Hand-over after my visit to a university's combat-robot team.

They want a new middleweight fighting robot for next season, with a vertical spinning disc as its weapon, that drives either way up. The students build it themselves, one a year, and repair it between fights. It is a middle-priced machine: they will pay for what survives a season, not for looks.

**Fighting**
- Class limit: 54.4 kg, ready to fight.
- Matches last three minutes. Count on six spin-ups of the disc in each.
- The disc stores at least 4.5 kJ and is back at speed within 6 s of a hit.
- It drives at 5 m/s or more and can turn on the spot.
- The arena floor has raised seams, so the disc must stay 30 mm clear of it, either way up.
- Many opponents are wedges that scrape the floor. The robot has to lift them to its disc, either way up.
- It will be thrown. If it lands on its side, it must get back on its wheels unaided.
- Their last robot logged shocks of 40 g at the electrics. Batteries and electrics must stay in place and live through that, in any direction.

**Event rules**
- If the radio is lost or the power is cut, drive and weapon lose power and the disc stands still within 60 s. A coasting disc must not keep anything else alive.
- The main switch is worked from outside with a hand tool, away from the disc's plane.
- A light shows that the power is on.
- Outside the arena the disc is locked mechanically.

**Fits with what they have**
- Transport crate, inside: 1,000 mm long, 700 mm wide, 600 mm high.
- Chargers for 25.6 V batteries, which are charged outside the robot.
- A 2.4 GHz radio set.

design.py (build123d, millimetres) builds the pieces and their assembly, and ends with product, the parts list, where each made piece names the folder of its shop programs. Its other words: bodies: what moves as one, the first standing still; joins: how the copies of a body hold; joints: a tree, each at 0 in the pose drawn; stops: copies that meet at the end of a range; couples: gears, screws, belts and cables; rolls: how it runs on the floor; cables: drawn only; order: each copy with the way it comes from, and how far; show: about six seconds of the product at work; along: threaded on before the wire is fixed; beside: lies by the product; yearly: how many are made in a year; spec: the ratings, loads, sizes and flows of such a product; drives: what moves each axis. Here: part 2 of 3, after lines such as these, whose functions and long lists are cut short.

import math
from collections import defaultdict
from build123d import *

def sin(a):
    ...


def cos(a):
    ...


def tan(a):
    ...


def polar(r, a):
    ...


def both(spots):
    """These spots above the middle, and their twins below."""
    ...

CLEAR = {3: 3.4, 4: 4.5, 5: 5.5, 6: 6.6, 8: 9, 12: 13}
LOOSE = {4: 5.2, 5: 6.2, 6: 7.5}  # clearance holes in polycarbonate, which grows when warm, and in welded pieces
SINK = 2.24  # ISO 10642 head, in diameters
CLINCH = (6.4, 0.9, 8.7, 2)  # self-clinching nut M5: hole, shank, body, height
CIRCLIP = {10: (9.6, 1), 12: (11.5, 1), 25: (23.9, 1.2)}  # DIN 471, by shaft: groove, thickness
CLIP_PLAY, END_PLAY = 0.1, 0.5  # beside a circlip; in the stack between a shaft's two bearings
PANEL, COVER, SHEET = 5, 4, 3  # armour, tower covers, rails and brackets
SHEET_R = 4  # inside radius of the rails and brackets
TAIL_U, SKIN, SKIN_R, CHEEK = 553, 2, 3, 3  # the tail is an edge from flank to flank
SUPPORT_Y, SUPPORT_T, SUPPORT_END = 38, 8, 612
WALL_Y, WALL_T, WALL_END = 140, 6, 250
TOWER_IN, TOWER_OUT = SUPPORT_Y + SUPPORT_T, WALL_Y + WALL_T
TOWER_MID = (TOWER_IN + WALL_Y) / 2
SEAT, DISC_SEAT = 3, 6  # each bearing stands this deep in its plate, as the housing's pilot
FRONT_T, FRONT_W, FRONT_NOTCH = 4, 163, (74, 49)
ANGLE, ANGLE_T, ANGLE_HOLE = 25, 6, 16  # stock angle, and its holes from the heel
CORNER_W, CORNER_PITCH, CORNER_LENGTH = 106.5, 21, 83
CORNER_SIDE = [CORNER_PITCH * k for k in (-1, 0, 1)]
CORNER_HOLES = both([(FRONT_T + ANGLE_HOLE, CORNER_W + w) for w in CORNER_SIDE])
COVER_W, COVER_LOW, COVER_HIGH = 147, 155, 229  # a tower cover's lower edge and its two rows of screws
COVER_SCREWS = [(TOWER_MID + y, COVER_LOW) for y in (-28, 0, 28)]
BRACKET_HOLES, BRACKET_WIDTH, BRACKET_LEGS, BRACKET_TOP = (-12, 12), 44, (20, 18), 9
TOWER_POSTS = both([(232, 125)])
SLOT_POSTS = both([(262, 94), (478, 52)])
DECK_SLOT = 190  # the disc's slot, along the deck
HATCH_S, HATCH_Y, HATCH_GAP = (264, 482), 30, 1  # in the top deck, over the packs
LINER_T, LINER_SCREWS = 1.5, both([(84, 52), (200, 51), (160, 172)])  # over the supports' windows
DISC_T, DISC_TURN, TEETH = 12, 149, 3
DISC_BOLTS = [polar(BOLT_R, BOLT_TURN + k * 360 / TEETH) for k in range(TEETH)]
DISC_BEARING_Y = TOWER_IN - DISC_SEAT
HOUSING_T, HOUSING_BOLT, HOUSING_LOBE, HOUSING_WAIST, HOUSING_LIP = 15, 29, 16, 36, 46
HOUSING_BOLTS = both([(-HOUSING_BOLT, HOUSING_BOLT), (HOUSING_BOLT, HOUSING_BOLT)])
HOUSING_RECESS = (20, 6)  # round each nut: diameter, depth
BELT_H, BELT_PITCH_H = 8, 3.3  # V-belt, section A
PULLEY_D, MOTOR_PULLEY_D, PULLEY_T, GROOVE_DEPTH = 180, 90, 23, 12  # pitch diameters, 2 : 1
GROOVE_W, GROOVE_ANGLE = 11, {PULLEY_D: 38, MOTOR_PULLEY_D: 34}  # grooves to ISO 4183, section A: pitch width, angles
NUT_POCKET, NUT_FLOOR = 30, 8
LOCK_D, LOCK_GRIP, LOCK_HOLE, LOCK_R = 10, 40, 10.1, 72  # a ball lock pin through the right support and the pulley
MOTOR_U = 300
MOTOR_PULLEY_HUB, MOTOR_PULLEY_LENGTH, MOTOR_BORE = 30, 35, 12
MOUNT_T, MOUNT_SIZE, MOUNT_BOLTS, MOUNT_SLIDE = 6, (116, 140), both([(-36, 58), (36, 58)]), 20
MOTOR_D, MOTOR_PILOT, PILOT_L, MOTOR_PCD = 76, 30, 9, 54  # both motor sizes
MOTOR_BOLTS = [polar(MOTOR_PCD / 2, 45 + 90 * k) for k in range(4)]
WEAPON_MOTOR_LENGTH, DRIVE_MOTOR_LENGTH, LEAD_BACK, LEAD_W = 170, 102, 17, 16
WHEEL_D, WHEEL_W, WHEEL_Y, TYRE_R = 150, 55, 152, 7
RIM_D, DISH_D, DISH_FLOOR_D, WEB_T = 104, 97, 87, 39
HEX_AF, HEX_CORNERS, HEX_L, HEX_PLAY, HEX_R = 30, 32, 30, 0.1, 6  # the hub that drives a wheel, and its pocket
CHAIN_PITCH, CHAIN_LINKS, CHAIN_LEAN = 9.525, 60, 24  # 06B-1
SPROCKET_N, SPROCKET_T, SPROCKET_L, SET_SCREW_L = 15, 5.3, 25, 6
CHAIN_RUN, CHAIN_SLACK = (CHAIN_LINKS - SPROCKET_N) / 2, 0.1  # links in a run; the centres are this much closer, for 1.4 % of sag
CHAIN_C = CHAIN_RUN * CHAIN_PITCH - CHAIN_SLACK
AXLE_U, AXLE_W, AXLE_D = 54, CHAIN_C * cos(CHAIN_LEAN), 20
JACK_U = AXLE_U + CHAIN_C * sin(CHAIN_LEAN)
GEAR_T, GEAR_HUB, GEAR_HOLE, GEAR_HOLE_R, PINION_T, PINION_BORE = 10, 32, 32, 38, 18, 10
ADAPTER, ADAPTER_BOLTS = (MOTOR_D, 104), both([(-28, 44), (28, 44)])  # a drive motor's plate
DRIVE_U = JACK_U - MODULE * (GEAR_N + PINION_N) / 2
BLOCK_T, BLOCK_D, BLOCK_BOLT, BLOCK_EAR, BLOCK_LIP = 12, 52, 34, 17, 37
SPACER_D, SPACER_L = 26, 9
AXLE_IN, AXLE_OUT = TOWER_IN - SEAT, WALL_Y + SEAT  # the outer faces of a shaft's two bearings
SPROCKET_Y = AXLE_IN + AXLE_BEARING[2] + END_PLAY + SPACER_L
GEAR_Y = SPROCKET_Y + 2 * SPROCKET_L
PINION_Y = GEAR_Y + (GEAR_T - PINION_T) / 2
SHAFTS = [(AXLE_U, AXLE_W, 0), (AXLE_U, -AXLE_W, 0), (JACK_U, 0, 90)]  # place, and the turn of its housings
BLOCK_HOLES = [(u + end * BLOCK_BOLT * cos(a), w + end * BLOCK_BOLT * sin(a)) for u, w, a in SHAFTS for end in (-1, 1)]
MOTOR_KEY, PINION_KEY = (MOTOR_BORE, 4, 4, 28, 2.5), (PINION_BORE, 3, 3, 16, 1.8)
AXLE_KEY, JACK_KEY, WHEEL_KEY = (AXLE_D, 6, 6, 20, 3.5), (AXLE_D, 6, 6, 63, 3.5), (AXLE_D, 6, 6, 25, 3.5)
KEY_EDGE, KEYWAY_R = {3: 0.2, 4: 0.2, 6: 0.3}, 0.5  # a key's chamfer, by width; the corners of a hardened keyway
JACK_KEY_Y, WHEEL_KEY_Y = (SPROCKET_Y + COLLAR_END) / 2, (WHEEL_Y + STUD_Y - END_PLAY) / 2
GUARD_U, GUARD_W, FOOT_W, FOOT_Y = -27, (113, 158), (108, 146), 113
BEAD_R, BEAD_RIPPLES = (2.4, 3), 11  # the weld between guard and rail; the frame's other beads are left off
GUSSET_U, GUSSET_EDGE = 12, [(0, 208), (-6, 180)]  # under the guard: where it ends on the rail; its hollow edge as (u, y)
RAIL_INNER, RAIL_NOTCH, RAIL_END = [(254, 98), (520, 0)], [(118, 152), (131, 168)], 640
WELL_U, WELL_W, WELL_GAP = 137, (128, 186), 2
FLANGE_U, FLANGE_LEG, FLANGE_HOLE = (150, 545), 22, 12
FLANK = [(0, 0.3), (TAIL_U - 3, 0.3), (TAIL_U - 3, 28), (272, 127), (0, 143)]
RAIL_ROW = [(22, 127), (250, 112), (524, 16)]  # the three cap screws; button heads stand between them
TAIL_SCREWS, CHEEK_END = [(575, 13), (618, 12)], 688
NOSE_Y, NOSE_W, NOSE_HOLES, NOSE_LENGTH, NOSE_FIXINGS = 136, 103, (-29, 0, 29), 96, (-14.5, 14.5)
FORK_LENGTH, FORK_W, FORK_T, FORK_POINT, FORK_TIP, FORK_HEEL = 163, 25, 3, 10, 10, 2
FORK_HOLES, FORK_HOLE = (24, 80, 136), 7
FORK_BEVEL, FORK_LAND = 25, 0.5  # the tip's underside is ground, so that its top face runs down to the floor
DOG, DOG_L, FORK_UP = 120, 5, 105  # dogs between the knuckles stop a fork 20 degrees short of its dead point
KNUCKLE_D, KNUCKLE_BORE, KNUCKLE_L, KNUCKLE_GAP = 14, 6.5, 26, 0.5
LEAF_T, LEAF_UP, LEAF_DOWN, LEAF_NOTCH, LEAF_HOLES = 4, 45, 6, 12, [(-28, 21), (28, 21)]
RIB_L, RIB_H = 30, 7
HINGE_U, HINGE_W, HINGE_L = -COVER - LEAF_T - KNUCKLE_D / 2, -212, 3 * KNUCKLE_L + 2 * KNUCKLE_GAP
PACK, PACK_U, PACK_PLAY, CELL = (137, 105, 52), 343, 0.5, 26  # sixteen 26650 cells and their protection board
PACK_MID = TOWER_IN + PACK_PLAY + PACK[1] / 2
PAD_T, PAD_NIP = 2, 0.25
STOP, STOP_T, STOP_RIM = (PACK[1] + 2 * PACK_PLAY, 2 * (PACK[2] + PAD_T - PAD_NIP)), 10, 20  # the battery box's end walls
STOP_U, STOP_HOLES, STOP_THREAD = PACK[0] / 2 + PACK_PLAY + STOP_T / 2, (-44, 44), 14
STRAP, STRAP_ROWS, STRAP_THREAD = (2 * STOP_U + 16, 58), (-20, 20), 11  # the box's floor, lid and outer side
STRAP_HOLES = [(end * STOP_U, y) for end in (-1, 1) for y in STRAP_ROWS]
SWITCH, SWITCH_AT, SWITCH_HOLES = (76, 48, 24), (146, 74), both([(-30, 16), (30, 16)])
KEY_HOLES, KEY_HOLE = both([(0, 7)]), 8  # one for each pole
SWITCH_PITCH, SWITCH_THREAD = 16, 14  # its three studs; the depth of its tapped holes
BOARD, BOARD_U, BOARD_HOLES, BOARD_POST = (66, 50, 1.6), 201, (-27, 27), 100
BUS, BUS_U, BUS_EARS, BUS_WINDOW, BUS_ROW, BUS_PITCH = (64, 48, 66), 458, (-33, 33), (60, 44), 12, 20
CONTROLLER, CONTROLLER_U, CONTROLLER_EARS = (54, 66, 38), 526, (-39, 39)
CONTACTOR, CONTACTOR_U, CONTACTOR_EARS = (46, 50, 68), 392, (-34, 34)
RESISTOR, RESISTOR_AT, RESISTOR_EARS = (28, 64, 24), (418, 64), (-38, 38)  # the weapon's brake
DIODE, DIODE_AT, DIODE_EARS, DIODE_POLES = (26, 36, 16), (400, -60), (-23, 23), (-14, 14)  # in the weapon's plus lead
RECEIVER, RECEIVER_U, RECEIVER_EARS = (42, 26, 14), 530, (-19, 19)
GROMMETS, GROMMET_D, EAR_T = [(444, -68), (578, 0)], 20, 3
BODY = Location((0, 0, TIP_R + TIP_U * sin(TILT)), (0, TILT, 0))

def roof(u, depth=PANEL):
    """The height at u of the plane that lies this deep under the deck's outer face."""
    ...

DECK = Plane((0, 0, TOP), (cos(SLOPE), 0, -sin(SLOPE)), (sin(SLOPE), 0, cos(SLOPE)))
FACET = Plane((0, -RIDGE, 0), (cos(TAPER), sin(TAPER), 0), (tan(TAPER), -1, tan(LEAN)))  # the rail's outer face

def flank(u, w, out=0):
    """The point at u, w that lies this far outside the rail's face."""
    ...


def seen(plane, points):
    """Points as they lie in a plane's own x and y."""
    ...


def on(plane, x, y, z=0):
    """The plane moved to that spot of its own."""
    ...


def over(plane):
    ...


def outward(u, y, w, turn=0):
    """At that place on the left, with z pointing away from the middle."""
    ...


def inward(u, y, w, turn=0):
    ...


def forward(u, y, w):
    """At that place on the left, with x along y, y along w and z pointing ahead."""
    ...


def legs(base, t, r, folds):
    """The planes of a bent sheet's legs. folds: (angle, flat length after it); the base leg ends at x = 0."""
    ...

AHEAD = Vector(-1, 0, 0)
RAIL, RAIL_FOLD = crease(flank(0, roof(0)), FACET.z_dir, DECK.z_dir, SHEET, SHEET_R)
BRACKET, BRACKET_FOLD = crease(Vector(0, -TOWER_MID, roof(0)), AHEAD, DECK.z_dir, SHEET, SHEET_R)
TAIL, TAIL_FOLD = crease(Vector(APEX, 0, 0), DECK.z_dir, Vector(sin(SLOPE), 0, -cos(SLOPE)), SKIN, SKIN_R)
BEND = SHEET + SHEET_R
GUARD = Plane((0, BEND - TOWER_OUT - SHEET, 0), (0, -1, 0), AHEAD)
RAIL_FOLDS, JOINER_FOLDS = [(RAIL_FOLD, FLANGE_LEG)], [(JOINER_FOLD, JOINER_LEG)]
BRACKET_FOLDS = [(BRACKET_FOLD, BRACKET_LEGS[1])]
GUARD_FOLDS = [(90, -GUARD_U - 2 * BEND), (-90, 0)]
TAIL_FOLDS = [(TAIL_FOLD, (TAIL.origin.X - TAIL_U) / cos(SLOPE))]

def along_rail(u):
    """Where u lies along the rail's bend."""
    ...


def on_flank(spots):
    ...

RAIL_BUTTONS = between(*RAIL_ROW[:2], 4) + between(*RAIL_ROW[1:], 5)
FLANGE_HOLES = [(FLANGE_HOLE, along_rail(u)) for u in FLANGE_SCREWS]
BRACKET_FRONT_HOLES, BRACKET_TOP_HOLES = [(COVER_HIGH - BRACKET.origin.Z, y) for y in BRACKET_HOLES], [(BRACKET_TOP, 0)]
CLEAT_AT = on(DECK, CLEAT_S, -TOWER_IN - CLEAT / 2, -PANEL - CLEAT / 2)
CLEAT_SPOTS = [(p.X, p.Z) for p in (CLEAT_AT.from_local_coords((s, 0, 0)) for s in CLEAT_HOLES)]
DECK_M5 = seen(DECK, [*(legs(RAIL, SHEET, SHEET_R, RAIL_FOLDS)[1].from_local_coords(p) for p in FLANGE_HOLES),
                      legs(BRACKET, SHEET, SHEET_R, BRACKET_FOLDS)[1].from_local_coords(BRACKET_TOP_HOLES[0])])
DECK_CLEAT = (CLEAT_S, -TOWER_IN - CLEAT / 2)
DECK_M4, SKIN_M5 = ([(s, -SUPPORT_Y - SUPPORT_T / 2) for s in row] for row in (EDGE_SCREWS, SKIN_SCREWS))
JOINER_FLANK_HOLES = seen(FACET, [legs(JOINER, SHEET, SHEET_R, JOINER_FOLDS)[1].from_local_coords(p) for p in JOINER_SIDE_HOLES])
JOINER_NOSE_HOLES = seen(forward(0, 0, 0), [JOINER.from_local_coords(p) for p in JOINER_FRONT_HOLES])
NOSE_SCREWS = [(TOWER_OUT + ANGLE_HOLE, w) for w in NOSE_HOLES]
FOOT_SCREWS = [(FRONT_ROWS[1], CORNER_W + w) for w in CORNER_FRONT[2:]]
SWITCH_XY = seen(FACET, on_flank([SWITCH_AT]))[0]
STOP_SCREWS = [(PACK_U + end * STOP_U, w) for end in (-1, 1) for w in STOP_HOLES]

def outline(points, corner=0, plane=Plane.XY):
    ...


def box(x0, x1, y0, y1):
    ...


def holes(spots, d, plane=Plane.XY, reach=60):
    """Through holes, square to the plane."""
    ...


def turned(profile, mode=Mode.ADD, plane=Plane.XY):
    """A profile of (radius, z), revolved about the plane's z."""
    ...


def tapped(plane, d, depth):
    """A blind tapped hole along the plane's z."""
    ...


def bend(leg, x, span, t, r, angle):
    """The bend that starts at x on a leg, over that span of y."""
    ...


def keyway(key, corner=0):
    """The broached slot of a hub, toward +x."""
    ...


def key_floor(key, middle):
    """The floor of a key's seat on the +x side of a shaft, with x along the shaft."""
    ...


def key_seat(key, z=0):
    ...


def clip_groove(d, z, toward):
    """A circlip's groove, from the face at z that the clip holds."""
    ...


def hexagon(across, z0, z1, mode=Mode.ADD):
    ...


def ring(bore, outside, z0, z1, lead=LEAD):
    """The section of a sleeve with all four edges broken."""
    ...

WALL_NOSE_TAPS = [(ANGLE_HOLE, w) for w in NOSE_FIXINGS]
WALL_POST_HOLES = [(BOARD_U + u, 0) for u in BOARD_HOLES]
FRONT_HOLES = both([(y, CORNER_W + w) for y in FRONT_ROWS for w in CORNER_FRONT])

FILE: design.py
# ---- Flanks, decks and tail
RAIL_HOLES = seen(RAIL, on_flank(RAIL_ROW + RAIL_BUTTONS + TAIL_SCREWS))


def make_rail():
    """Upper left and lower right. Its flange carries the deck."""
    front = GUARD_U + SHEET + SHEET * FACET.z_dir.X  # its inner edge meets the guard
    seam = SHEET * FACET.z_dir.Z  # and the other rail, on the ridge
    web = seen(RAIL, on_flank([*RAIL_NOTCH[::-1], (front, GUARD_W[1]), (front, GUARD_W[0]),
                               RAIL_INNER[0], (RAIL_INNER[1][0], seam), (RAIL_END, seam)]))
    span = sorted(along_rail(u) for u in FLANGE_U)
    flange = legs(Plane.XY, SHEET, SHEET_R, RAIL_FOLDS)[1]
    with BuildPart() as rail:
        extrude(outline(web + [(0, along_rail(RAIL_END)), (0, along_rail(WELL_U - 2))]), SHEET)
        bend(Plane.XY, 0, span, SHEET, SHEET_R, RAIL_FOLD)
        extrude(outline(box(0, FLANGE_LEG, *span), plane=flange), SHEET)
        holes(RAIL_HOLES, CLINCH[0], reach=SHEET + 1)
        holes(FLANGE_HOLES, CLINCH[0], flange, SHEET + 1)
    return rail.part


def mirrored(part):
    with BuildPart() as twin:
        add(part)
        mirror(about=Plane.XZ, mode=Mode.REPLACE)
    return twin.part


def make_mirrored_rail():
    return mirrored(make_rail())


def make_guard():
    """It passes in front of a wheel, from the front plate to the rail."""
    foot, riser, strip = legs(Plane.XY, SHEET, SHEET_R, GUARD_FOLDS)
    rise = GUARD_FOLDS[0][1]
    end = seen(legs(GUARD, SHEET, SHEET_R, GUARD_FOLDS)[2], [flank(GUARD_U + SHEET, w) for w in GUARD_W])
    with BuildPart() as guard:
        extrude(outline(box(FOOT_Y + GUARD.origin.Y, 0, *FOOT_W)), SHEET)
        bend(foot, 0, FOOT_W, SHEET, SHEET_R, 90)
        extrude(outline([(0, FOOT_W[0]), (rise, GUARD_W[0]), (rise, GUARD_W[1]), (0, FOOT_W[1])], plane=riser), SHEET)
        bend(riser, rise, GUARD_W, SHEET, SHEET_R, -90)
        extrude(outline([(0, GUARD_W[0]), *end, (0, GUARD_W[1])], plane=strip), SHEET)
        holes([(y + GUARD.origin.Y, w) for y, w in FOOT_SCREWS], LOOSE[6])
    return guard.part


def make_mirrored_guard():
    return mirrored(make_guard())


def make_gusset():
    """It lies in the corner between a guard and its rail; x runs along u, y outward."""
    back, top = GUARD_U + SHEET, GUARD_W[0] + SHEET
    start, (corner, end) = (back, TOWER_OUT + BEND), [(u, -flank(u, top, -SHEET).Y) for u in (back, GUSSET_U)]
    with BuildPart() as gusset:
        with BuildSketch():
            with BuildLine():
                Polyline(GUSSET_EDGE[-1], start, corner, end)
                ThreePointArc(end, *GUSSET_EDGE)
            make_face()
        extrude(amount=SHEET)
    return gusset.part


def guard_corner():
    """The edge where a guard's front meets the flank: a plane at its foot, with z along it and x away from the corner; its length."""
    foot, head = (flank(GUARD_U + SHEET, w) + AHEAD * SHEET for w in GUARD_W)
    edge = (head - foot).normalized()
    return Plane(foot, AHEAD + edge.cross(AHEAD), edge), (head - foot).length


def make_weld_bead():
    """Filler, laid round that edge in even ripples."""
    low, high = BEAD_R
    length = guard_corner()[1]
    step = length / BEAD_RIPPLES
    with BuildPart() as bead:
        with BuildSketch(Plane.XZ.rotated((0, 0, -135))):
            with BuildLine():
                Polyline((low, length), (0, length), (0, 0), (low, 0))
                for k in range(BEAD_RIPPLES):
                    ThreePointArc((low, k * step), (high, (k + 0.5) * step), (low, (k + 1) * step))
            make_face()
        revolve(axis=Axis.Z, revolution_arc=270)
    return bead.part


def make_well_plate():
    """It closes the wheel's well behind the tyre."""
    slant = [(-flank(WELL_U + SHEET, w, -SHEET).Y, w) for w in WELL_W]
    with BuildPart() as plate:
        extrude(outline([(TOWER_OUT + WELL_GAP, WELL_W[0]), *slant, (TOWER_OUT + WELL_GAP, WELL_W[1])]), SHEET)
    return plate.part


def flank_panel(switch):
    with BuildPart() as panel:
        extrude(outline(seen(FACET, on_flank(FLANK)), 2), PANEL)
        holes(seen(FACET, on_flank(RAIL_ROW + RAIL_BUTTONS)) + JOINER_FLANK_HOLES, LOOSE[5])
        if switch:
            holes(SWITCH_HOLES, LOOSE[6], on(Plane.XY, *SWITCH_XY))
            holes(KEY_HOLES, KEY_HOLE, on(Plane.XY, *SWITCH_XY))
    return panel.part


def make_flank_panel():
    return flank_panel(False)


def make_switch_panel():
    return flank_panel(True)


def make_nose_panel():
    ridge, shoulder = (-flank(0, w, PANEL).Y for w in (0, NOSE_W))
    with BuildPart() as panel:
        extrude(outline([(NOSE_Y, -NOSE_W), (shoulder, -NOSE_W), (ridge, 0), (shoulder, NOSE_W), (NOSE_Y, NOSE_W)], 2), PANEL)
        holes(NOSE_SCREWS + both(JOINER_NOSE_HOLES), LOOSE[5])
    return panel.part


DECK_SIDE = seen(DECK, [flank(u, roof(u)) for u in (WELL_U, TAIL_U - 3)])


def hatch_outline(gap):
    """From the deck's left edge round to it again."""
    (s0, y0), (s1, y1) = DECK_SIDE
    front, back = ((s, y0 + (y1 - y0) * (s - s0) / (s1 - s0)) for s in (HATCH_S[0] + gap, HATCH_S[1] - gap))
    return [front, (front[0], -HATCH_Y - gap), (back[0], -HATCH_Y - gap), back]


def in_hatch(spots, inside=True):
    return [(s, y) for s, y in spots if (HATCH_S[0] < s < HATCH_S[1] and y < -HATCH_Y) == inside]


def deck(hatch):
    """With the disc's slot and a tongue over each tower"""
    front = [(DECK_SLOT, -SUPPORT_Y), (2, -SUPPORT_Y), (2, -TOWER_OUT), (DECK_SIDE[0][0], -TOWER_OUT), DECK_SIDE[0]]
    left = front + (hatch_outline(0) if hatch else []) + DECK_SIDE[1:]
    with BuildPart() as panel:
        extrude(outline(left + [(s, -y) for s, y in (front + DECK_SIDE[1:])[::-1]], 4), PANEL)
        holes(both(DECK_M5 + [DECK_CLEAT]), LOOSE[5])
        holes(both(DECK_M4), LOOSE[4])
    return panel.part


def make_deck():
    return deck(False)


def make_hatch_deck():
    return deck(True)


def make_hatch():
    """Five screws free it, and the packs lift straight out"""
    with BuildPart() as hatch:
        extrude(outline(hatch_outline(HATCH_GAP), 4), PANEL)
        holes(in_hatch(DECK_M5), LOOSE[5])
        holes(in_hatch(DECK_M4), LOOSE[4])
    return hatch.part


def cheek_edge(u):
    """Where a cheek's outer edge meets the tail's skin."""
    return flank(u, roof(u, SKIN), CHEEK)


def make_tail_skin():
    length = TAIL_FOLDS[0][1]
    front, tip = (0.5 - cheek_edge(u).Y for u in (TAIL_U, TAIL.origin.X))
    under = legs(Plane.XY, SKIN, SKIN_R, TAIL_FOLDS)[1]
    with BuildPart() as skin:
        extrude(outline([(-length, -front), (0, -tip), (0, tip), (-length, front)]), SKIN)
        bend(Plane.XY, 0, (-tip, tip), SKIN, SKIN_R, TAIL_FOLD)
        extrude(outline([(0, -tip), (length, -front), (length, front), (0, tip)], plane=under), SKIN)
        spots = seen(TAIL, [DECK.from_local_coords(spot) for spot in both(SKIN_M5)])
        holes(spots, LOOSE[5], reach=SKIN + 1)
        holes([(-x, y) for x, y in spots], LOOSE[5], under, SKIN + 1)
    return skin.part


def make_tail_cheek():
    with BuildPart() as cheek:
        extrude(outline(seen(FACET, [flank(TAIL_U, 0), flank(CHEEK_END, 0), cheek_edge(CHEEK_END), cheek_edge(TAIL_U)])), CHEEK)
        holes(seen(FACET, on_flank(TAIL_SCREWS)), LOOSE[5])
    return cheek.part


# ---- Forks
def make_fork():
    """x = 0 lies under the hinge pin."""
    neck, half = FORK_LENGTH - FORK_POINT, FORK_W / 2
    with BuildPart() as fork:
        with BuildSketch() as strap:
            Polygon((-FORK_HEEL, -half), (neck, -half), (FORK_LENGTH, -FORK_TIP / 2),
                    (FORK_LENGTH, FORK_TIP / 2), (neck, half), (-FORK_HEEL, half), align=None)
            fillet(strap.vertices().sort_by(Axis.X)[2:], 7)
        extrude(amount=FORK_T)
        holes([(x, 0) for x in FORK_HOLES], FORK_HOLE)
        rise = FORK_T - FORK_LAND
        bevel = outline([(FORK_LENGTH - rise / tan(FORK_BEVEL), 0), (FORK_LENGTH, 0), (FORK_LENGTH, rise)], plane=Plane.XZ)
        extrude(bevel, FORK_W, both=True, mode=Mode.SUBTRACT)
    return fork.part


def dog(z):
    """Cuts back a knuckle's end from z upward, but for a sector about +x."""
    with BuildSketch(Plane.XY.offset(z)) as waste:
        Circle(KNUCKLE_D)
        Polygon((0, 0), polar(KNUCKLE_D, -DOG / 2), (KNUCKLE_D, 0), polar(KNUCKLE_D, DOG / 2), align=None, mode=Mode.SUBTRACT)
    extrude(waste.sketch, DOG_L, mode=Mode.SUBTRACT)


def make_knuckle():
    with BuildPart() as knuckle:
        turned(ring(KNUCKLE_BORE, KNUCKLE_D, 0, KNUCKLE_L))
        dog(KNUCKLE_L - DOG_L)
    return knuckle.part


def make_fork_knuckle():
    """Its dogs reach into the knuckles on either side."""
    length = KNUCKLE_L + 2 * DOG_L
    with BuildPart() as knuckle:
        turned(ring(KNUCKLE_BORE, KNUCKLE_D, 0, length))
        dog(0)
        dog(length - DOG_L)
    return knuckle.part


def make_hinge_leaf():
    """y = 0 lies under the hinge pin; the notch clears the fork's heel and dogs."""
    half = KNUCKLE_L / 2 + DOG_L + 1
    with BuildPart() as leaf:
        with BuildSketch():
            add(outline(box(-HINGE_L / 2, HINGE_L / 2, -LEAF_DOWN, LEAF_UP), 3))
            add(outline(box(-half, half, -2 * LEAF_DOWN, LEAF_NOTCH), 2), mode=Mode.SUBTRACT)
        extrude(amount=LEAF_T)
        holes(LEAF_HOLES, CLEAR[6])
    return leaf.part


def make_hinge_rib():
    with BuildPart() as rib:
        extrude(outline([(0, 0), (RIB_L, 0), (RIB_L, RIB_H / 2), (0, RIB_H)]), LEAF_T)
    return rib.part


# ---- Battery box and signal board
def stop_taps():
    """In its edges, for the support and for the three straps: a plane with z pointing in, the thread, its depth."""
    x, y, z = STOP[0] / 2, STOP[1] / 2, STOP_T / 2
    root = [(Plane((-x, w, z), z_dir=(1, 0, 0)), 6, STOP_THREAD) for w in STOP_HOLES]
    outer = [Plane((x, row, z), z_dir=(-1, 0, 0)) for row in STRAP_ROWS]
    level = [Plane((row, up * y, z), z_dir=(0, -up, 0)) for row in STRAP_ROWS for up in (1, -1)]
    return root + [(place, 5, STRAP_THREAD) for place in outer + level]


def make_battery_stop():
    """One stands on the left support at each end of the two packs; x runs outward."""
    with BuildPart() as stop:
        with BuildSketch():
            Rectangle(*STOP)
            RectangleRounded(STOP[0] - 2 * STOP_RIM, STOP[1] - 2 * STOP_RIM, 10, mode=Mode.SUBTRACT)
        extrude(amount=STOP_T)
        for hole in stop_taps():
            tapped(*hole)
    return stop.part


def make_battery_strap():
    """From stop to stop: under the packs, outside them, and over them as the lid."""
    with BuildPart() as strap:
        with BuildSketch():
            RectangleRounded(*STRAP, 6)
        extrude(amount=SHEET)
        holes(STRAP_HOLES, CLEAR[5])
    return strap.part


def make_battery_pad():
    with BuildPart() as pad:
        with BuildSketch():
            RectangleRounded(PACK[0] - 4, STRAP[1] - 4, 6)
        extrude(amount=PAD_T)
    return pad.part


def make_signal_board():
    """5 V for the receiver, the weapon contactor's failsafe driver, and ten lamps that show power, five for each pole."""
    with BuildPart() as board:
        with BuildSketch():
            Rectangle(*BOARD[:2])
        extrude(amount=BOARD[2])
        holes([(x, 0) for x in BOARD_HOLES], 4.3)
    return board.part


# ---- Bought parts
def shank(d, length):
    return [(0, -length), (d / 2 - 0.6, -length), (d / 2, 0.6 - length)]


def make_cap_screw(d, length):
    """ISO 4762"""
    head, key = {3: (5.5, 2.5), 4: (7, 3), 5: (8.5, 4), 6: (10, 5), 8: (13, 6)}[d]
    with BuildPart() as screw:
        turned(shank(d, length) + [(d / 2, 0), (head / 2, 0), (head / 2, 0.9 * d), (head / 2 - 0.1 * d, d), (0, d)])
        hexagon(key, 0.45 * d, d, Mode.SUBTRACT)
    return screw.part


def make_button_screw(d, length):
    """ISO 7380"""
    head, high, key = {4: (7.6, 2.2, 2.5), 5: (9.5, 2.75, 3), 6: (10.5, 3.3, 4)}[d]
    with BuildPart() as screw:
        with BuildSketch(Plane.XZ):
            with BuildLine():
                Polyline((0.62 * key, high), (0, high), *shank(d, length), (d / 2, 0), (head / 2, 0), (head / 2, 0.15 * high))
                RadiusArc((head / 2, 0.15 * high), (0.62 * key, high), -0.6 * head)
            make_face()
        revolve(axis=Axis.Z)
        hexagon(key, 0.35 * high, high, Mode.SUBTRACT)
    return screw.part


def make_sunk_screw(d, length):
    """ISO 10642"""
    with BuildPart() as screw:
        turned(shank(d, length) + [(d / 2, (1 - SINK) * d / 2), (SINK * d / 2, 0), (0, 0)])
        hexagon({5: 3, 6: 4, 8: 5}[d], -0.44 * d, 0, Mode.SUBTRACT)
    return screw.part


ACROSS = {6: 10, 8: 13, 12: 18}
WASHER = {8: (8.4, 16, 1.6), 12: (13, 24, 2.5)}  # ISO 7089
THICK_WASHER = (8.4, 23, 4)  # DIN 6340, M8


def make_bolt(d, length):
    """ISO 4017"""
    with BuildPart() as bolt:
        turned(shank(d, length) + [(d / 2, 0), (0, 0)])
        hexagon(ACROSS[d], 0, 0.625 * d)
    return bolt.part


def make_lock_nut(d):
    """ISO 7040"""
    high, whole = {6: (5.2, 7), 8: (6.8, 9.2), 12: (10.8, 14.4)}[d]
    with BuildPart() as nut:
        hexagon(ACROSS[d], 0, high)
        turned([(0, high), (0.47 * ACROSS[d], high), (0.47 * ACROSS[d], whole - 0.1 * d), (0.4 * ACROSS[d], whole), (0, whole)])
        holes([(0, 0)], d)
    return nut.part


def make_washer(inside, outside, thick):
    with BuildPart() as washer:
        turned(box(inside / 2, outside / 2, 0, thick))
    return washer.part


def make_clinch_nut():
    hole, sunk, body, high = CLINCH
    with BuildPart() as nut:
        turned([(2.5, -sunk), (hole / 2, -sunk), (hole / 2, 0), (body / 2, 0), (body / 2, high), (2.5, high)])
    return nut.part


def make_circlip(d):
    """DIN 471, sprung into its groove."""
    lug, back, eye, wide, gap = {10: (3.3, 1.8, 1.5, 3, 2.4), 12: (3.3, 1.8, 1.7, 3.4, 3.3), 25: (4.4, 3, 2, 4, 4.2)}[d]
    inner, across = CIRCLIP[d][0] / 2, (gap + wide) / 2
    down = math.sqrt((inner + lug - eye) ** 2 - across ** 2)
    with BuildPart() as clip:
        with BuildSketch() as flat:
            with Locations((0, 0.2 * back)):
                Circle(inner + 0.8 * back)
            with Locations((-across, -0.6 * inner), (across, -0.6 * inner)):
                Rectangle(wide, inner + lug, align=(Align.CENTER, Align.MAX))
            Circle(inner + lug, mode=Mode.INTERSECT)
            Circle(inner, mode=Mode.SUBTRACT)
            Rectangle(gap, inner + 2 * lug, align=(Align.CENTER, Align.MAX), mode=Mode.SUBTRACT)
            fillet(flat.vertices(), 0.15 * back)
            with Locations((-across, -down), (across, -down)):
                Circle(eye / 2, mode=Mode.SUBTRACT)
        extrude(amount=CIRCLIP[d][1])
    return clip.part


def raceway(bearing, play=0):
    """The section of the groove in which the balls or rollers run on the inner ring."""
    r, middle, half = bearing[3] / 2 + play, bearing[2] / 2, bearing[2] / 5 - play
    return [(r, middle + half), (r - 1, middle + half), (r - 1, middle - half), (r, middle - half)]


def make_inner_ring(bearing):
    inside, _, width, inner, _ = bearing
    with BuildPart() as part:
        turned([(inside / 2, 0), (inside / 2, width), (inner / 2, width), *raceway(bearing), (inner / 2, 0)])
    return part.part


def make_outer_ring(bearing):
    """With its balls or rollers and its seals, which stand back from its faces."""
    _, outside, width, inner, outer = bearing
    with BuildPart() as part:
        turned([(outer / 2, 0), (outside / 2, 0), (outside / 2, width), (outer / 2, width), (outer / 2, width - 0.3),
                (inner / 2 + 0.05, width - 0.3), *raceway(bearing, 0.05), (inner / 2 + 0.05, 0.3), (outer / 2, 0.3)])
    return part.part


def make_key(key):
    """DIN 6885 A, lying along x on z = 0."""
    _, width, height, length, _ = key
    with BuildPart() as bar:
        with BuildSketch():
            SlotOverall(length, width)
        extrude(amount=height)
        chamfer(bar.faces().sort_by(Axis.Z)[0].edges() + bar.faces().sort_by(Axis.Z)[-1].edges(), KEY_EDGE[width])
    return bar.part


def make_tyre():
    with BuildPart() as tyre:
        turned(box(RIM_D / 2, WHEEL_D / 2, 0, WHEEL_W))
        fillet(tyre.edges().filter_by(GeomType.CIRCLE).sort_by(SortBy.RADIUS)[2:], TYRE_R)
    return tyre.part


ROLLER, SPROCKET_OD, SPROCKET_HUB, SPROCKET_SCREW = 6.35, 49.7, 34, 6
SPROCKET_R = CHAIN_PITCH / 2 / sin(180 / SPROCKET_N)


def make_sprocket():
    """The teeth are centred on z = 0, the hub points up, a gap and the keyway point along +x."""
    nest, flank_r = 0.505 * ROLLER, 0.12 * ROLLER * (SPROCKET_N + 2)
    spread, narrow = 70 - 45 / SPROCKET_N, 0.13 * CHAIN_PITCH
    root, tips, half = (SPROCKET_OD - CHAIN_PITCH) / 2, SPROCKET_OD / 2, SPROCKET_T / 2
    end = Vector(SPROCKET_R, 0) + Vector(*polar(nest, 180 - spread))
    centre = Vector(SPROCKET_R, 0) + Vector(*polar(nest + flank_r, 180 - spread))
    mid, tip = (centre + Vector(*polar(flank_r, a - spread)) for a in (10, 21))
    with BuildSketch() as gap:
        with BuildLine():
            ThreePointArc(end, (SPROCKET_R - nest, 0), (end.X, -end.Y))
            for s in (1, -1):
                ThreePointArc(*[(p.X, s * p.Y) for p in (end, mid, tip)])
            Line(tip, (tip.X, -tip.Y))
        make_face()
    with BuildPart() as sprocket:
        turned([(AXLE_D / 2, -half), (root, -half), (tips, narrow - half), (tips, half - narrow), (root, half), (SPROCKET_HUB / 2, half),
                (SPROCKET_HUB / 2, SPROCKET_L - half), (AXLE_D / 2, SPROCKET_L - half)])
        with BuildSketch():
            with PolarLocations(0, SPROCKET_N):
                add(gap.sketch)
        extrude(amount=half, both=True, mode=Mode.SUBTRACT)
        keyway(AXLE_KEY)
        with Locations(*[Plane((*polar(SPROCKET_HUB / 4, a), SPROCKET_L / 2), z_dir=polar(1, a)) for a in (0, 90)]):
            Cylinder(SPROCKET_SCREW / 2, SPROCKET_HUB / 2 + 1, mode=Mode.SUBTRACT)
    return sprocket.part


def make_set_screw(d, length):
    """ISO 4026"""
    with BuildPart() as screw:
        turned(shank(d, length) + [(d / 2, 0), (0, 0)])
        hexagon(d / 2, -d / 3, 0, Mode.SUBTRACT)
    return screw.part


def make_chain():
    """Closed round a sprocket at the origin and one at x = CHAIN_C; its slack bows both runs."""
    run, wrap, inner, outer, plate = CHAIN_RUN, SPROCKET_N / 2, (5.72, 8.53), (8.63, 10.73), 8.26
    sag, pins = 2 / math.pi * math.sqrt(CHAIN_SLACK * CHAIN_C), []
    for k in range(CHAIN_LINKS):
        back, s = divmod(k + 0.5, run + wrap)
        if s < run:
            p = Vector(CHAIN_C * s / run, SPROCKET_R + sag * sin(180 * s / run) ** 2)
        else:
            p = Vector(CHAIN_C, 0) + Vector(*polar(SPROCKET_R, 90 - (s - run) * 360 / SPROCKET_N))
        pins.append(Vector(CHAIN_C, 0) - p if back else p)
    links = [Location((p + q) / 2, (0, 0, math.degrees(math.atan2(q.Y - p.Y, q.X - p.X)))) for p, q in zip(pins, pins[1:] + pins[:1])]
    with BuildPart() as chain:
        for first, (z0, z1) in enumerate((inner, outer)):
            with BuildSketch(Plane.XY.offset(z0 / 2), Plane.XY.offset(-z1 / 2)):
                with Locations(*links[first::2]):
                    SlotCenterToCenter(CHAIN_PITCH, plate)
            extrude(amount=(z1 - z0) / 2)
        with Locations(*pins):
            Cylinder(3.28 / 2, 13.5)
            Cylinder(ROLLER / 2, inner[0])
    return chain.part


def belt_section(pitch_d, x, turn):
    """The belt where it lies in the groove of the pulley at x, this far round."""
    slope = tan(GROOVE_ANGLE[pitch_d] / 2)
    flank = [(pitch_d / 2 + h, GROOVE_W / 2 + h * slope) for h in (BELT_PITCH_H, BELT_PITCH_H - BELT_H)]
    return outline(flank + [(r, -z) for r, z in flank[::-1]], plane=Plane((x, 0, 0), (*polar(1, turn), 0), (*polar(1, turn - 90), 0)))


def make_belt():
    """Round the disc's pulley at the origin and the motor's at x = MOTOR_U. Bent, its flanks take each groove's angle."""
    turn = math.degrees(math.acos((PULLEY_D - MOTOR_PULLEY_D) / 2 / MOTOR_U))
    with BuildPart() as belt:
        revolve(belt_section(PULLEY_D, 0, turn), Axis.Z, 360 - 2 * turn)
        for run in (turn, -turn):
            loft([belt_section(PULLEY_D, 0, run), belt_section(MOTOR_PULLEY_D, MOTOR_U, run)], ruled=True)
        revolve(belt_section(MOTOR_PULLEY_D, MOTOR_U, -turn), Axis((MOTOR_U, 0, 0), (0, 0, 1)), 2 * turn)
    return belt.part


ARMATURE_D, END_CAP, MOTOR_SHAFT = 46, 16, 15
PULLEY_SHOULDER = TOWER_IN + MOUNT_T - DISC_T / 2 - MOTOR_PULLEY_LENGTH  # from the motor's face

PINION_SHOULDER = TOWER_OUT + MOUNT_T - PINION_Y - PINION_T
LEAD_U = MOTOR_D / 2 + 4


def make_motor_case(length):
    """The face z = 0 is bolted on; two terminal studs stand on +x near the brush end."""
    r, neck = MOTOR_D / 2, MOTOR_SHAFT / 2 + 0.05
    with BuildPart() as case:
        turned([(neck, -PILOT_L), (MOTOR_PILOT / 2 - 0.02, -PILOT_L), (MOTOR_PILOT / 2 - 0.02, 0), (r, 0), (r, 10), (r - 0.8, 10),
                (r - 0.8, length - 26), (r, length - 26), (r, length - 2), (r - 2, length),
                (neck, length), (neck, length - END_CAP), (ARMATURE_D / 2 + 1, length - END_CAP),
                (ARMATURE_D / 2 + 1, END_CAP), (neck, END_CAP)])
        holes(MOTOR_BOLTS, 6, reach=12)
        with Locations(*[Plane((LEAD_U - 6, y, length - LEAD_BACK), z_dir=(1, 0, 0)) for y in (-LEAD_W, LEAD_W)]):
            Cylinder(4, 12)
    return case.part


def make_motor_rotor(length, shoulder, hub, key):
    """Its shaft has a shoulder, a key seat and a circlip's groove."""
    r, end, seat_r = MOTOR_SHAFT / 2, -shoulder - hub - 2.5, key[0] / 2 - 0.01
    with BuildPart() as rotor:
        turned([(0, end), (seat_r, end), (seat_r, -shoulder), (r, -shoulder), (r, END_CAP + 0.1),
                (ARMATURE_D / 2, END_CAP + 0.1), (ARMATURE_D / 2, length - END_CAP - 0.1),
                (r, length - END_CAP - 0.1), (r, length - 2), (0, length - 2)])
        key_seat(key, -shoulder - hub / 2)
        clip_groove(key[0], -shoulder - hub, -1)
    return rotor.part


SOCKET_Z, SOCKET_POLES = PACK[2] - CELL / 2, (-6, 6)  # flush in a pack's outer side


def make_pack():
    """Two layers of cells along x, in shrink sleeve; the socket's two cut corners key its plug."""
    with BuildPart() as pack:
        with BuildSketch(Plane.YZ):
            with Locations((0, PACK[2] / 2)):
                with GridLocations(0, PACK[2] - CELL, 1, 2):
                    SlotOverall(PACK[1], CELL)
                Rectangle(PACK[1] - 7, PACK[2] - CELL)
        extrude(amount=PACK[0] / 2, both=True)
        mouth = on(Plane.XZ, 0, SOCKET_Z, PACK[1] / 2)
        extrude(outline([(-12, -6), (9, -6), (12, -3), (12, 3), (9, 6), (-12, 6)], plane=mouth), -CELL / 2)
        holes([(x, 0) for x in SOCKET_POLES], 7, mouth, 1)
    return pack.part


def tie(across, high, width, thick):
    """A cable tie, drawn tight round this rectangle."""
    with BuildPart() as strap:
        with BuildSketch():
            RectangleRounded(across + 2 * thick, high + 2 * thick, thick)
            Rectangle(across, high, mode=Mode.SUBTRACT)
        extrude(amount=width / 2, both=True)
        with Locations((0, high / 2 + 2 * thick, 0)):
            Box(1.4 * width, 4 * thick, 1.5 * width)
    return strap.part


DRIVE_WIRE, LEAD_TIE_AT = 5, (187.5, 48)  # a motor's lead is tied to the web between two of the wall's perforations


def make_lead_tie():
    return tie(9, WALL_T + DRIVE_WIRE, 3.6, 1.2)


def unit(size, ears, d):
    """A case on z = 0 with two screw ears."""
    extrude(outline(box(-size[0] / 2, size[0] / 2, -size[1] / 2, size[1] / 2), 3), size[2])
    extrude(outline(box(-2 * d, 2 * d, ears[0] - 1.4 * d, ears[1] + 1.4 * d), d), EAR_T)
    holes([(0, y) for y in ears], CLEAR[d])


def servo_sockets(*planes):
    """For keyed three-pin plugs."""
    with Locations(*planes):
        Box(8, 3, 2, mode=Mode.SUBTRACT)


CONTROLLER_ROWS, TERMINAL_Z, SERVO_ROW = (-27, -BUS_ROW, BUS_ROW, 27), 29, 5
COIL_TABS, FUSED_OUTLET, FUSED_ROWS = (8, 16), -21, (10, 18, 26)


def make_controller():
    """Its fan stands on top, its four power terminals look forward."""
    with BuildPart() as controller:
        unit(CONTROLLER, CONTROLLER_EARS, 4)
        extrude(outline(box(-20, 20, -20, 20), 4, Plane.XY.offset(CONTROLLER[2])), 12)
        turned(box(9, 19, CONTROLLER[2] + 2, CONTROLLER[2] + 12), Mode.SUBTRACT)
        holes([(y, TERMINAL_Z) for y in CONTROLLER_ROWS], 6, Plane.YZ.offset(-CONTROLLER[0] / 2), 1)
        servo_sockets(on(Plane.YZ, SERVO_ROW, TERMINAL_Z, CONTROLLER[0] / 2))
    return controller.part


STUD_H, BRAKE_Z, RESISTOR_POLES = 14, 58, (-26, 26)


def make_resistor():
    """Wound in an aluminium case, with a terminal near each end."""
    with BuildPart() as resistor:
        unit(RESISTOR, RESISTOR_EARS, 4)
        holes([(0, y) for y in RESISTOR_POLES], 6, Plane.XY.offset(RESISTOR[2]), 1)
    return resistor.part


def make_diode():
    """Its base is insulated, so that the support can take its heat."""
    with BuildPart() as diode:
        unit(DIODE, DIODE_EARS, 4)
        holes([(0, y) for y in DIODE_POLES], 6, Plane.XY.offset(DIODE[2]), 1)
    return diode.part


def make_contactor():
    """The two studs on top close when the coil pulls; at rest the motor's stud lies on the brake's terminal in the side."""
    with BuildPart() as contactor:
        unit(CONTACTOR, CONTACTOR_EARS, 5)
        with Locations(*[(0, y, CONTACTOR[2] + STUD_H / 2) for y in (-BUS_ROW, BUS_ROW)]):
            Cylinder(4, STUD_H)
        holes([(x, TERMINAL_Z) for x in COIL_TABS], 4, Plane.XZ.offset(-CONTACTOR[1] / 2), 1)
        holes([(0, BRAKE_Z)], 6, Plane.XZ.offset(CONTACTOR[1] / 2), 1)
    return contactor.part


def make_bus_block():
    """Six screw terminals look out through each support, and three small ones down."""
    with BuildPart() as block:
        unit(BUS, BUS_EARS, 4)
        for z in (0, BUS[2]):
            holes(both([(BUS_PITCH * k, BUS_ROW) for k in (-1, 0, 1)]), 8, Plane.XY.offset(z), 1)
        holes([(FUSED_OUTLET, z) for z in FUSED_ROWS], 4, Plane.XZ.offset(-BUS[1] / 2), 1)
    return block.part


AERIAL, AERIAL_AT, AERIAL_RISE = (2, 55), (-15, 6), 30  # two whips reach toward the clear decks


def make_receiver():
    with BuildPart() as receiver:
        unit(RECEIVER, RECEIVER_EARS, 3)
        roots = [Plane((AERIAL_AT[0], s * AERIAL_AT[1], RECEIVER[2] - 1), z_dir=(0, s * cos(AERIAL_RISE), sin(AERIAL_RISE))) for s in (1, -1)]
        with Locations(*roots):
            Cylinder(AERIAL[0] / 2, AERIAL[1], align=(Align.CENTER, Align.CENTER, Align.MIN))
        servo_sockets(on(Plane.XY, -2 * SERVO_ROW, 0, RECEIVER[2]),
                      *[on(Plane.YZ, side * SERVO_ROW, RECEIVER[2] / 2, RECEIVER[0] / 2) for side in (1, -1)])
    return receiver.part


def make_main_switch():
    """It hangs under z = 0; a hex key through the panel screws each pole shut. The middle stud feeds both."""
    x, y = SWITCH[0] / 2, SWITCH[1] / 2
    with BuildPart() as switch:
        extrude(outline(box(-x, x, -y, y), 5), -SWITCH[2])
        holes(SWITCH_HOLES, 6, reach=SWITCH_THREAD)
        with BuildSketch():
            with Locations(*KEY_HOLES):
                RegularPolygon(2, 6, major_radius=False)
        extrude(amount=-6, mode=Mode.SUBTRACT)
        with Locations(*[Plane((x + 4, row * SWITCH_PITCH, -SWITCH[2] / 2 - 2), z_dir=(1, 0, 0)) for row in (-1, 0, 1)]):
            Cylinder(6, 8)
    return switch.part


LOCK_TIP, LOCK_CHAMFER, LOCK_SHOULDER, LOCK_HANDLE = 9.6, 1.5, (14, 2.5), (40, 15, 15)


def make_lock_pin():
    """Its shoulder bears on z = 0; its two balls spring out behind the pulley."""
    r, end, (collar, neck), top = LOCK_D / 2, LOCK_GRIP + LOCK_TIP, LOCK_SHOULDER, LOCK_SHOULDER[1] + LOCK_HANDLE[2]
    with BuildPart() as pin:
        turned([(0, -end), (r - LOCK_CHAMFER, -end), (r, LOCK_CHAMFER - end), (r, 0), (collar / 2, 0), (collar / 2, neck),
                (4, neck), (4, top + 4), (0, top + 4)])
        with BuildSketch(Plane.XY.offset(neck)):
            SlotOverall(*LOCK_HANDLE[:2])
        extrude(amount=LOCK_HANDLE[2])
        with Locations(*[(s * (r - 0.9), 0, -LOCK_GRIP - 1.9) for s in (1, -1)]):
            Sphere(1.9)
    return pin.part


def make_grommet():
    r = GROMMET_D / 2
    with BuildPart() as grommet:
        turned([(r - 2.5, -2), (r - 1, -2), (r + 0.6, 0), (r, 0), (r, SUPPORT_T), (r + 2.5, SUPPORT_T),
                (r + 2.5, SUPPORT_T + 2), (r - 2.5, SUPPORT_T + 2)])
    return grommet.part


# ---- Where each copy stands, in the order in which the robot goes together
LEFT, RIGHT = 1, -1
SIDES = {LEFT: "left", RIGHT: "right"}
LEVELS = {1: "upper", -1: "lower"}
places, bodies, joins, order = defaultdict(list), defaultdict(list, frame=[]), [], []


def image(plane, side=LEFT, up=1):
    """A plane of the upper left quarter, mirrored into its own quarter of the standing robot."""
    def flip(v):
        return Vector(v.X, side * v.Y, up * v.Z)
    return Plane(BODY * Plane(flip(plane.origin), flip(plane.x_dir), flip(plane.z_dir)).location)


def laid(plane, thickness, side, up=1):
    """The same for a flat piece, which is turned over to serve as its own mirror image."""
    return image(plane if side * up > 0 else over(plane.offset(thickness)), side, up)


def way(u=0, y=0, w=0, side=LEFT, up=1):
    return image(Plane((0, 0, 0), z_dir=(u, -y, w)), side, up).z_dir


def put(steps, piece, planes, come=None, travel=40, body="frame", **how):
    """One step: copies of a piece come to these places, along their own z unless told. Gives their names."""
    planes = planes if isinstance(planes, list) else [planes]
    names = [f"{piece}-{len(places[piece]) + k + 1}" for k in range(len(planes))]
    places[piece] += planes
    bodies[body] += names
    if not steps:
        steps.append({"put": list(names)})
    else:
        steps.append({"put": list(names), **(how or {"from": come or planes[0].z_dir, "travel": travel})})
    return names


def along(steps, piece, plane, body):
    """The other half of a bought unit, in the same step."""
    names = put([], piece, plane, body=body)
    steps[-1]["put"] += names
    return names


def fit(steps, name, group, come=None, travel=60, **how):
    """A group that was built on the bench goes on."""
    steps += [{"group": name, "steps": group}, {"put": ["@" + name], **(how or {"from": come, "travel": travel})}]


def join(first, second, kind):
    joins.extend([a, b, kind] for a in first for b in second)


def screws(steps, piece, plane, spots, z, side=LEFT, up=1):
    return put(steps, piece, [image(on(plane, x, y, z), side, up) for x, y in spots])


def clinch(steps, sheet, plane, spots, t, side, up=1):
    """Nuts are pressed into the back of a sheet that lies on this plane."""
    join(sheet, screws(steps, "Clinch nut", plane, spots, t, side, up), "press")


def clinch_legs(steps, sheet, base, folds, spots, side, up):
    for leg, on_leg in zip(legs(base, SHEET, SHEET_R, folds), spots):
        clinch(steps, sheet, leg, on_leg, SHEET, side, up)


def bearing_block(steps, u, w, turn, y, facing, side, body):
    """A bearing goes into its seat in a wall at y, and its block shuts it in."""
    wall = facing(u, y, w, turn)
    ring_at = image(wall.offset(-SEAT), side)
    put(steps, "Axle bearing outer ring", ring_at)
    inner = along(steps, "Axle bearing inner ring", ring_at, body)
    put(steps, "Bearing block", image(over(wall.offset(BLOCK_T)), side), ring_at.z_dir)
    return inner


def shaft_bodies(side):
    return [f"{SIDES[side]} upper wheel", f"{SIDES[side]} lower wheel", f"{SIDES[side]} jackshaft"]


def drive_motor(side):
    """With its pinion and adapter, it goes in through the open flank."""
    steps, body, face, inside = [], f"{SIDES[side]} rotor", outward(DRIVE_U, TOWER_OUT + MOUNT_T, 0), way(y=-1, side=side)
    case = put(steps, "Drive motor case", image(face, side))
    rotor = along(steps, "Drive motor rotor", image(face, side), body)
    put(steps, "Motor adapter", image(face.offset(-MOUNT_T), side), inside, 60)
    screws(steps, "Motor screw", inward(DRIVE_U, TOWER_OUT, 0), MOTOR_BOLTS, 0, side)
    put(steps, "Pinion key", key_floor(PINION_KEY, image(face.offset(-PINION_SHOULDER - PINION_T / 2), side)), travel=10, body=body)
    pinion = put(steps, "Pinion", image(outward(DRIVE_U, PINION_Y, 0), side), inside, 30, body)
    join(rotor, put(steps, "Pinion circlip", image(inward(DRIVE_U, PINION_Y - CLIP_PLAY, 0), side), body=body), "snap")
    fit(order, f"{SIDES[side]} drive motor", steps, -inside, 180)
    screws(order, "Adapter screw", face, ADAPTER_BOLTS, 0, side)
    ties = put(order, "Lead tie", [image(Plane((LEAD_TIE_AT[0], -WALL_Y - (WALL_T + DRIVE_WIRE) / 2, up * LEAD_TIE_AT[1]), (0, 0, side),
                                               (1, 0, 0)), side) for up in LEVELS], in_place="tied")
    join(ties, drive_parts[side]["wall"], "tie")
    drive_parts[side] |= dict(motor=case + rotor, pinion=pinion[0])


BOX_LID = Plane((PACK_U, -PACK_MID, STOP[1] / 2))


def padded_strap(steps, up):
    """The battery box's floor or lid. Its pad presses on a pack."""
    group = []
    strap = put(group, "Battery strap", image(BOX_LID, up=up))
    join(strap, put(group, "Battery pad", image(over(BOX_LID), up=up)), "glue")
    fit(steps, f"{LEVELS[up]} strap", group, way(w=up), 130)
    screws(steps, "Strap screw", BOX_LID, STRAP_HOLES, SHEET, up=up)


def battery_box(steps):
    side = outward(PACK_U, TOWER_IN + STOP[0], 0)
    put(steps, "Battery stop", [image(forward(PACK_U + end * STOP_U + STOP_T / 2, PACK_MID, 0)) for end in (-1, 1)], way(y=1))
    screws(steps, "Block screw", inward(0, SUPPORT_Y, 0), STOP_SCREWS, 0)
    padded_strap(steps, -1)
    put(steps, "Battery strap", image(side))
    screws(steps, "Strap screw", side, STRAP_HOLES, SHEET)


def corner_angles(steps, y, facing, side):
    put(steps, "Corner angle", [image(facing(FRONT_T, y, CORNER_W), side, up) for up in LEVELS])


def sprocket(steps, face, come, body):
    """It slides over its key."""
    middle = face.offset(SPROCKET_T / 2)
    name = put(steps, "Sprocket", middle, come, 90, body)[0]
    put(steps, "Sprocket screw", key_floor(AXLE_KEY, middle.offset(SPROCKET_L / 2)).offset(AXLE_KEY[2] + SET_SCREW_L), travel=15, body=body)
    return name


drive_parts = {}


def support_set(side):
    """One side's support, with all that is screwed to it from the slot's side."""
    steps, out, inside = [], way(y=1, side=side), inward(0, SUPPORT_Y, 0)
    plate = put(steps, f"{SIDES[side].title()} support", image(outward(0, SUPPORT_Y, 0), side))
    put(steps, "Disc bearing outer ring", image(outward(0, DISC_BEARING_Y, 0), side))
    disc_ring = along(steps, "Disc bearing inner ring", image(outward(0, DISC_BEARING_Y, 0), side), "disc")
    put(steps, "Disc housing", image(inward(0, TOWER_IN + HOUSING_T, 0), side), out)
    recess = outward(0, TOWER_IN + HOUSING_T - HOUSING_RECESS[1], 0)
    screws(steps, "Housing bolt", inside, HOUSING_BOLTS, 0, side)
    screws(steps, "Housing washer", recess, HOUSING_BOLTS, 0, side)
    screws(steps, "Housing nut", recess, HOUSING_BOLTS, WASHER[8][2], side)
    inner = [bearing_block(steps, *at, TOWER_IN, outward, side, body) for at, body in zip(SHAFTS, shaft_bodies(side))]
    corner_angles(steps, TOWER_IN, outward, side)
    put(steps, "Tower post", [image(outward(u, TOWER_IN - SEAT, w), side) for u, w in TOWER_POSTS])
    screws(steps, "Block screw", inside, BLOCK_HOLES + TOWER_POSTS, 0, side)
    by_pulley = CORNER_HOLES[::len(CORNER_SIDE)]  # these take low heads
    screws(steps, "Support screw", inside, by_pulley, 0, side)
    screws(steps, "Corner screw", inside, [spot for spot in CORNER_HOLES if spot not in by_pulley], 0, side)
    put(steps, "Cleat", [image(CLEAT_AT, side, up) for up in LEVELS], out)
    screws(steps, "Cleat screw", inside, both(CLEAT_SPOTS), 0, side)
    put(steps, "Liner", image(inside, side))
    screws(steps, "Liner screw", inside, LINER_SCREWS, LINER_T, side)
    join(plate, put(steps, "Grommet", [image(outward(u, SUPPORT_Y, w), side) for u, w in GROMMETS]), "snap")
    put(steps, "Speed controller", image(outward(CONTROLLER_U, TOWER_IN, 0), side))
    screws(steps, "Unit screw", outward(CONTROLLER_U, TOWER_IN, 0), [(0, w) for w in CONTROLLER_EARS], EAR_T, side)
    if side == LEFT:
        battery_box(steps)
    drive_parts[side] = dict(disc_ring=disc_ring, inner=inner)
    return steps


def tie_screws(side):
    face = outward(0, TOWER_IN, 0)
    screws(order, "Tie washer", face, SLOT_POSTS, 0, side)
    screws(order, "Tie screw", face, SLOT_POSTS, THICK_WASHER[2], side)


def tower(side):
    """One side's shafts, chains, outer wall and front plate."""
    name, out = SIDES[side], way(y=1, side=side)

    # The lower chain runs on the inner sprockets, the upper chain on the outer ones.
    body, group = shaft_bodies(side)[2], []
    shafts = {0: put(group, "Jackshaft", image(outward(JACK_U, 0, 0), side), body=body)}
    put(group, "Jackshaft key", key_floor(JACK_KEY, image(outward(JACK_U, JACK_KEY_Y, 0), side)), travel=15, body=body)
    drivers = {up: sprocket(group, image(outward(JACK_U, SPROCKET_Y + SPROCKET_L * (up > 0), 0), side), out, body) for up in (-1, 1)}
    gear = put(group, "Gear", image(outward(JACK_U, GEAR_Y, 0), side), out, 40, body)
    fit(order, body + " set", group, out, 30)
    chains, driven = {}, {}
    for up, body in zip(LEVELS, shaft_bodies(side)):
        def at(y):
            return image(outward(AXLE_U, y, AXLE_W, 180 / SPROCKET_N), side, up)
        group, y = [], SPROCKET_Y + SPROCKET_L * (up > 0)
        shafts[up] = put(group, "Axle", at(0), body=body)
        if up < 0:
            put(group, "Long spacer", at(y + SPROCKET_L), -out, 80, body)
        put(group, "Sprocket key", key_floor(AXLE_KEY, at(y + SPROCKET_L / 2)), travel=15, body=body)
        driven[up] = sprocket(group, at(y), -out, body)
        if up > 0:
            put(group, "Long spacer", at(SPROCKET_Y), -out, 60, body)
        put(group, "Short spacer", at(SPROCKET_Y - SPACER_L), -out, 30, body)
        fit(order, body + " axle", group, out, 30)
        chains[up] = put(order, "Chain", laid(outward(JACK_U, y + SPROCKET_T / 2, 0, 90 + CHAIN_LEAN), 0, side, up), in_place="opened")[0]

    group = []
    wall = put(group, "Outer wall", image(inward(0, TOWER_OUT, 0), side))
    outer = [bearing_block(group, *at, WALL_Y, inward, side, body) for at, body in zip(SHAFTS, shaft_bodies(side))]
    corner_angles(group, WALL_Y, inward, side)
    screws(group, "Wall screw", outward(0, TOWER_OUT, 0), BLOCK_HOLES, 0, side)
    screws(group, "Angle screw", outward(0, TOWER_OUT, 0), CORNER_HOLES, 0, side)
    put(group, "Nose angle", image(outward(0, TOWER_OUT, 0), side))
    screws(group, "Angle screw", outward(0, TOWER_OUT, 0), WALL_NOSE_TAPS, ANGLE_T, side)
    if side == LEFT:
        put(group, "Board post", [image(outward(u, TOWER_OUT, w)) for u, w in WALL_POST_HOLES])
        screws(group, "Post screw", inward(0, WALL_Y, 0), WALL_POST_HOLES, 0)
    fit(order, f"{name} wall", group, out, 90)
    screws(order, "Wall screw", outward(0, TOWER_OUT, 0), TOWER_POSTS, 0, side)
    for up, located_by in ((1, outer[0]), (-1, outer[1]), (0, drive_parts[side]["inner"][2])):
        join(shafts[up], located_by, "press")
    group = []
    front = put(group, "Front plate", laid(forward(FRONT_T, 0, 0), FRONT_T, side))
    clinch(group, front, over(forward(0, 0, 0)), both(COVER_SCREWS), FRONT_T, side)
    fit(order, f"{name} front", group, way(u=-1), 90)
    screws(order, "Front screw", forward(0, 0, 0), [p for p in FRONT_HOLES if p not in both(FOOT_SCREWS)], 0, side)
    drive_parts[side] |= dict(wall=wall, gear=gear[0], drivers=drivers, driven=driven, chains=chains)


def rotor_set():
    """The hub is welded to the disc from both sides; with the shaft pressed in and the pulley bolted on, they are balanced as one."""
    steps = []

    def at(y):
        return image(outward(0, y, 0, DISC_TURN))

    def heads(y):
        return [on(at(y), *spot) for spot in DISC_BOLTS]

    def nuts(y):
        return [over(place) for place in heads(y)]

    disc = put(steps, "Disc", at(-DISC_T / 2), body="disc")
    hub = put(steps, "Disc hub", at(0), travel=60, body="disc")
    join(hub, disc, "weld")  # drawn without its two beads
    shaft = put(steps, "Disc shaft", at(0), travel=120, body="disc")
    join(shaft, hub, "press")
    put(steps, "Disc pulley", at(-DISC_T / 2 - PULLEY_T), way(y=-1), 50, "disc")
    put(steps, "Disc washer", heads(DISC_T / 2), body="disc")
    put(steps, "Disc bolt", heads(DISC_T / 2 + WASHER[12][2]), travel=50, body="disc")
    put(steps, "Disc washer", nuts(-DISC_T / 2 - NUT_FLOOR), body="disc")
    put(steps, "Disc nut", nuts(-DISC_T / 2 - NUT_FLOOR - WASHER[12][2]), body="disc")
    return steps, shaft


def weapon_motor():
    steps, body, face = [], "weapon rotor", outward(MOTOR_U, TOWER_IN + MOUNT_T, 0)
    put(steps, "Weapon motor case", image(face, RIGHT))
    rotor = along(steps, "Weapon motor rotor", image(face, RIGHT), body)
    put(steps, "Motor mount", image(face.offset(-MOUNT_T), RIGHT), way(y=-1, side=RIGHT), 60)
    screws(steps, "Motor screw", inward(MOTOR_U, TOWER_IN, 0), MOTOR_BOLTS, 0, RIGHT)
    put(steps, "Motor key", key_floor(MOTOR_KEY, image(face.offset(-PULLEY_SHOULDER - MOTOR_PULLEY_LENGTH / 2), RIGHT)),
        travel=15, body=body)
    put(steps, "Motor pulley", image(outward(MOTOR_U, DISC_T / 2, 0), RIGHT), way(y=-1, side=RIGHT), 50, body)
    join(rotor, put(steps, "Pulley circlip", image(inward(MOTOR_U, DISC_T / 2 - CLIP_PLAY, 0), RIGHT), body=body), "snap")
    return steps


def wheel(side, up):
    body, out = f"{SIDES[side]} {LEVELS[up]} wheel", way(y=1, side=side)

    def at(y):
        return image(outward(AXLE_U, y, AXLE_W, 180 / SPROCKET_N), side, up)

    put(order, "Short spacer", at(AXLE_OUT), out, 80, body)
    put(order, "Wheel key", key_floor(WHEEL_KEY, at(WHEEL_KEY_Y)), travel=15, body=body)
    put(order, "Wheel hub", at(WHEEL_Y + HEX_L / 2), out, 70, body)
    group = []
    centre = put(group, "Wheel centre", at(WHEEL_Y), body=body)
    tyre = put(group, "Tyre", at(WHEEL_Y), travel=70, body=body)
    join(tyre, centre, "glue")  # the tread is cast onto the primed centre
    fit(order, body + " set", group, out, 70)
    put(order, "Wheel washer", at(WHEEL_Y + WEB_T), body=body)
    put(order, "Wheel nut", at(WHEEL_Y + WEB_T + WASHER[12][2]), body=body)
    return tyre[0]


def side_frame(side):
    """Two rails with their guards, gussets and well plates, TIG welded in a jig. It comes off in one to free the wheels."""
    steps, rails = [], []
    for up in LEVELS:
        hand = "" if side * up > 0 else "mirrored "
        rail = put(steps, (hand + "rail").capitalize(), image(RAIL, side, up), way(w=1, up=up))
        guard = put(steps, (hand + "guard").capitalize(), image(GUARD, side, up), way(u=-1))
        join(rail, guard, "weld")
        corner = image(guard_corner()[0], side, up)
        join(guard, put(steps, "Weld bead", corner, corner.x_dir), "weld")
        gusset = laid(Plane((0, 0, GUARD_W[0] + SHEET), (1, 0, 0), (0, 0, -1)), SHEET, side, up)
        join(rail + guard, put(steps, "Gusset", gusset, way(w=-1, up=up)), "weld")
        join(rail, put(steps, "Well plate", laid(forward(WELL_U + SHEET, 0, 0), SHEET, side, up), way(y=-1, side=side)), "weld")
        join(rail, rails, "weld")
        rails += rail
    for up, rail in zip(LEVELS, rails):
        clinch_legs(steps, [rail], RAIL, RAIL_FOLDS, (RAIL_HOLES, FLANGE_HOLES), side, up)
    fit(order, f"{SIDES[side]} frame", steps, path=[way(u=-1) * 4, way(y=1, side=side) * 200])
    screws(order, "Guard screw", forward(-SHEET, 0, 0), both(FOOT_SCREWS), 0, side)


def tower_covers(side):
    name, ahead, face = SIDES[side], way(u=-1), forward(-COVER, 0, 0)
    for up, piece in ((1, "Tower window"), (-1, "Tower plate")):
        steps = []
        holder = put(steps, "Cover bracket", image(BRACKET, side, up))
        clinch_legs(steps, holder, BRACKET, BRACKET_FOLDS, (BRACKET_FRONT_HOLES, BRACKET_TOP_HOLES), side, up)
        put(steps, piece, laid(forward(0, 0, 0), COVER, side, up), ahead)
        screws(steps, "Cover screw", face, [(TOWER_MID + y, COVER_HIGH) for y in BRACKET_HOLES], 0, side, up)
        if up < 0:
            drive_parts[side]["dogs"] = fork(steps, side)
        fit(order, f"{name} {LEVELS[up]} cover", steps, ahead)
        screws(order, "Cover screw", face, COVER_SCREWS, 0, side, up)
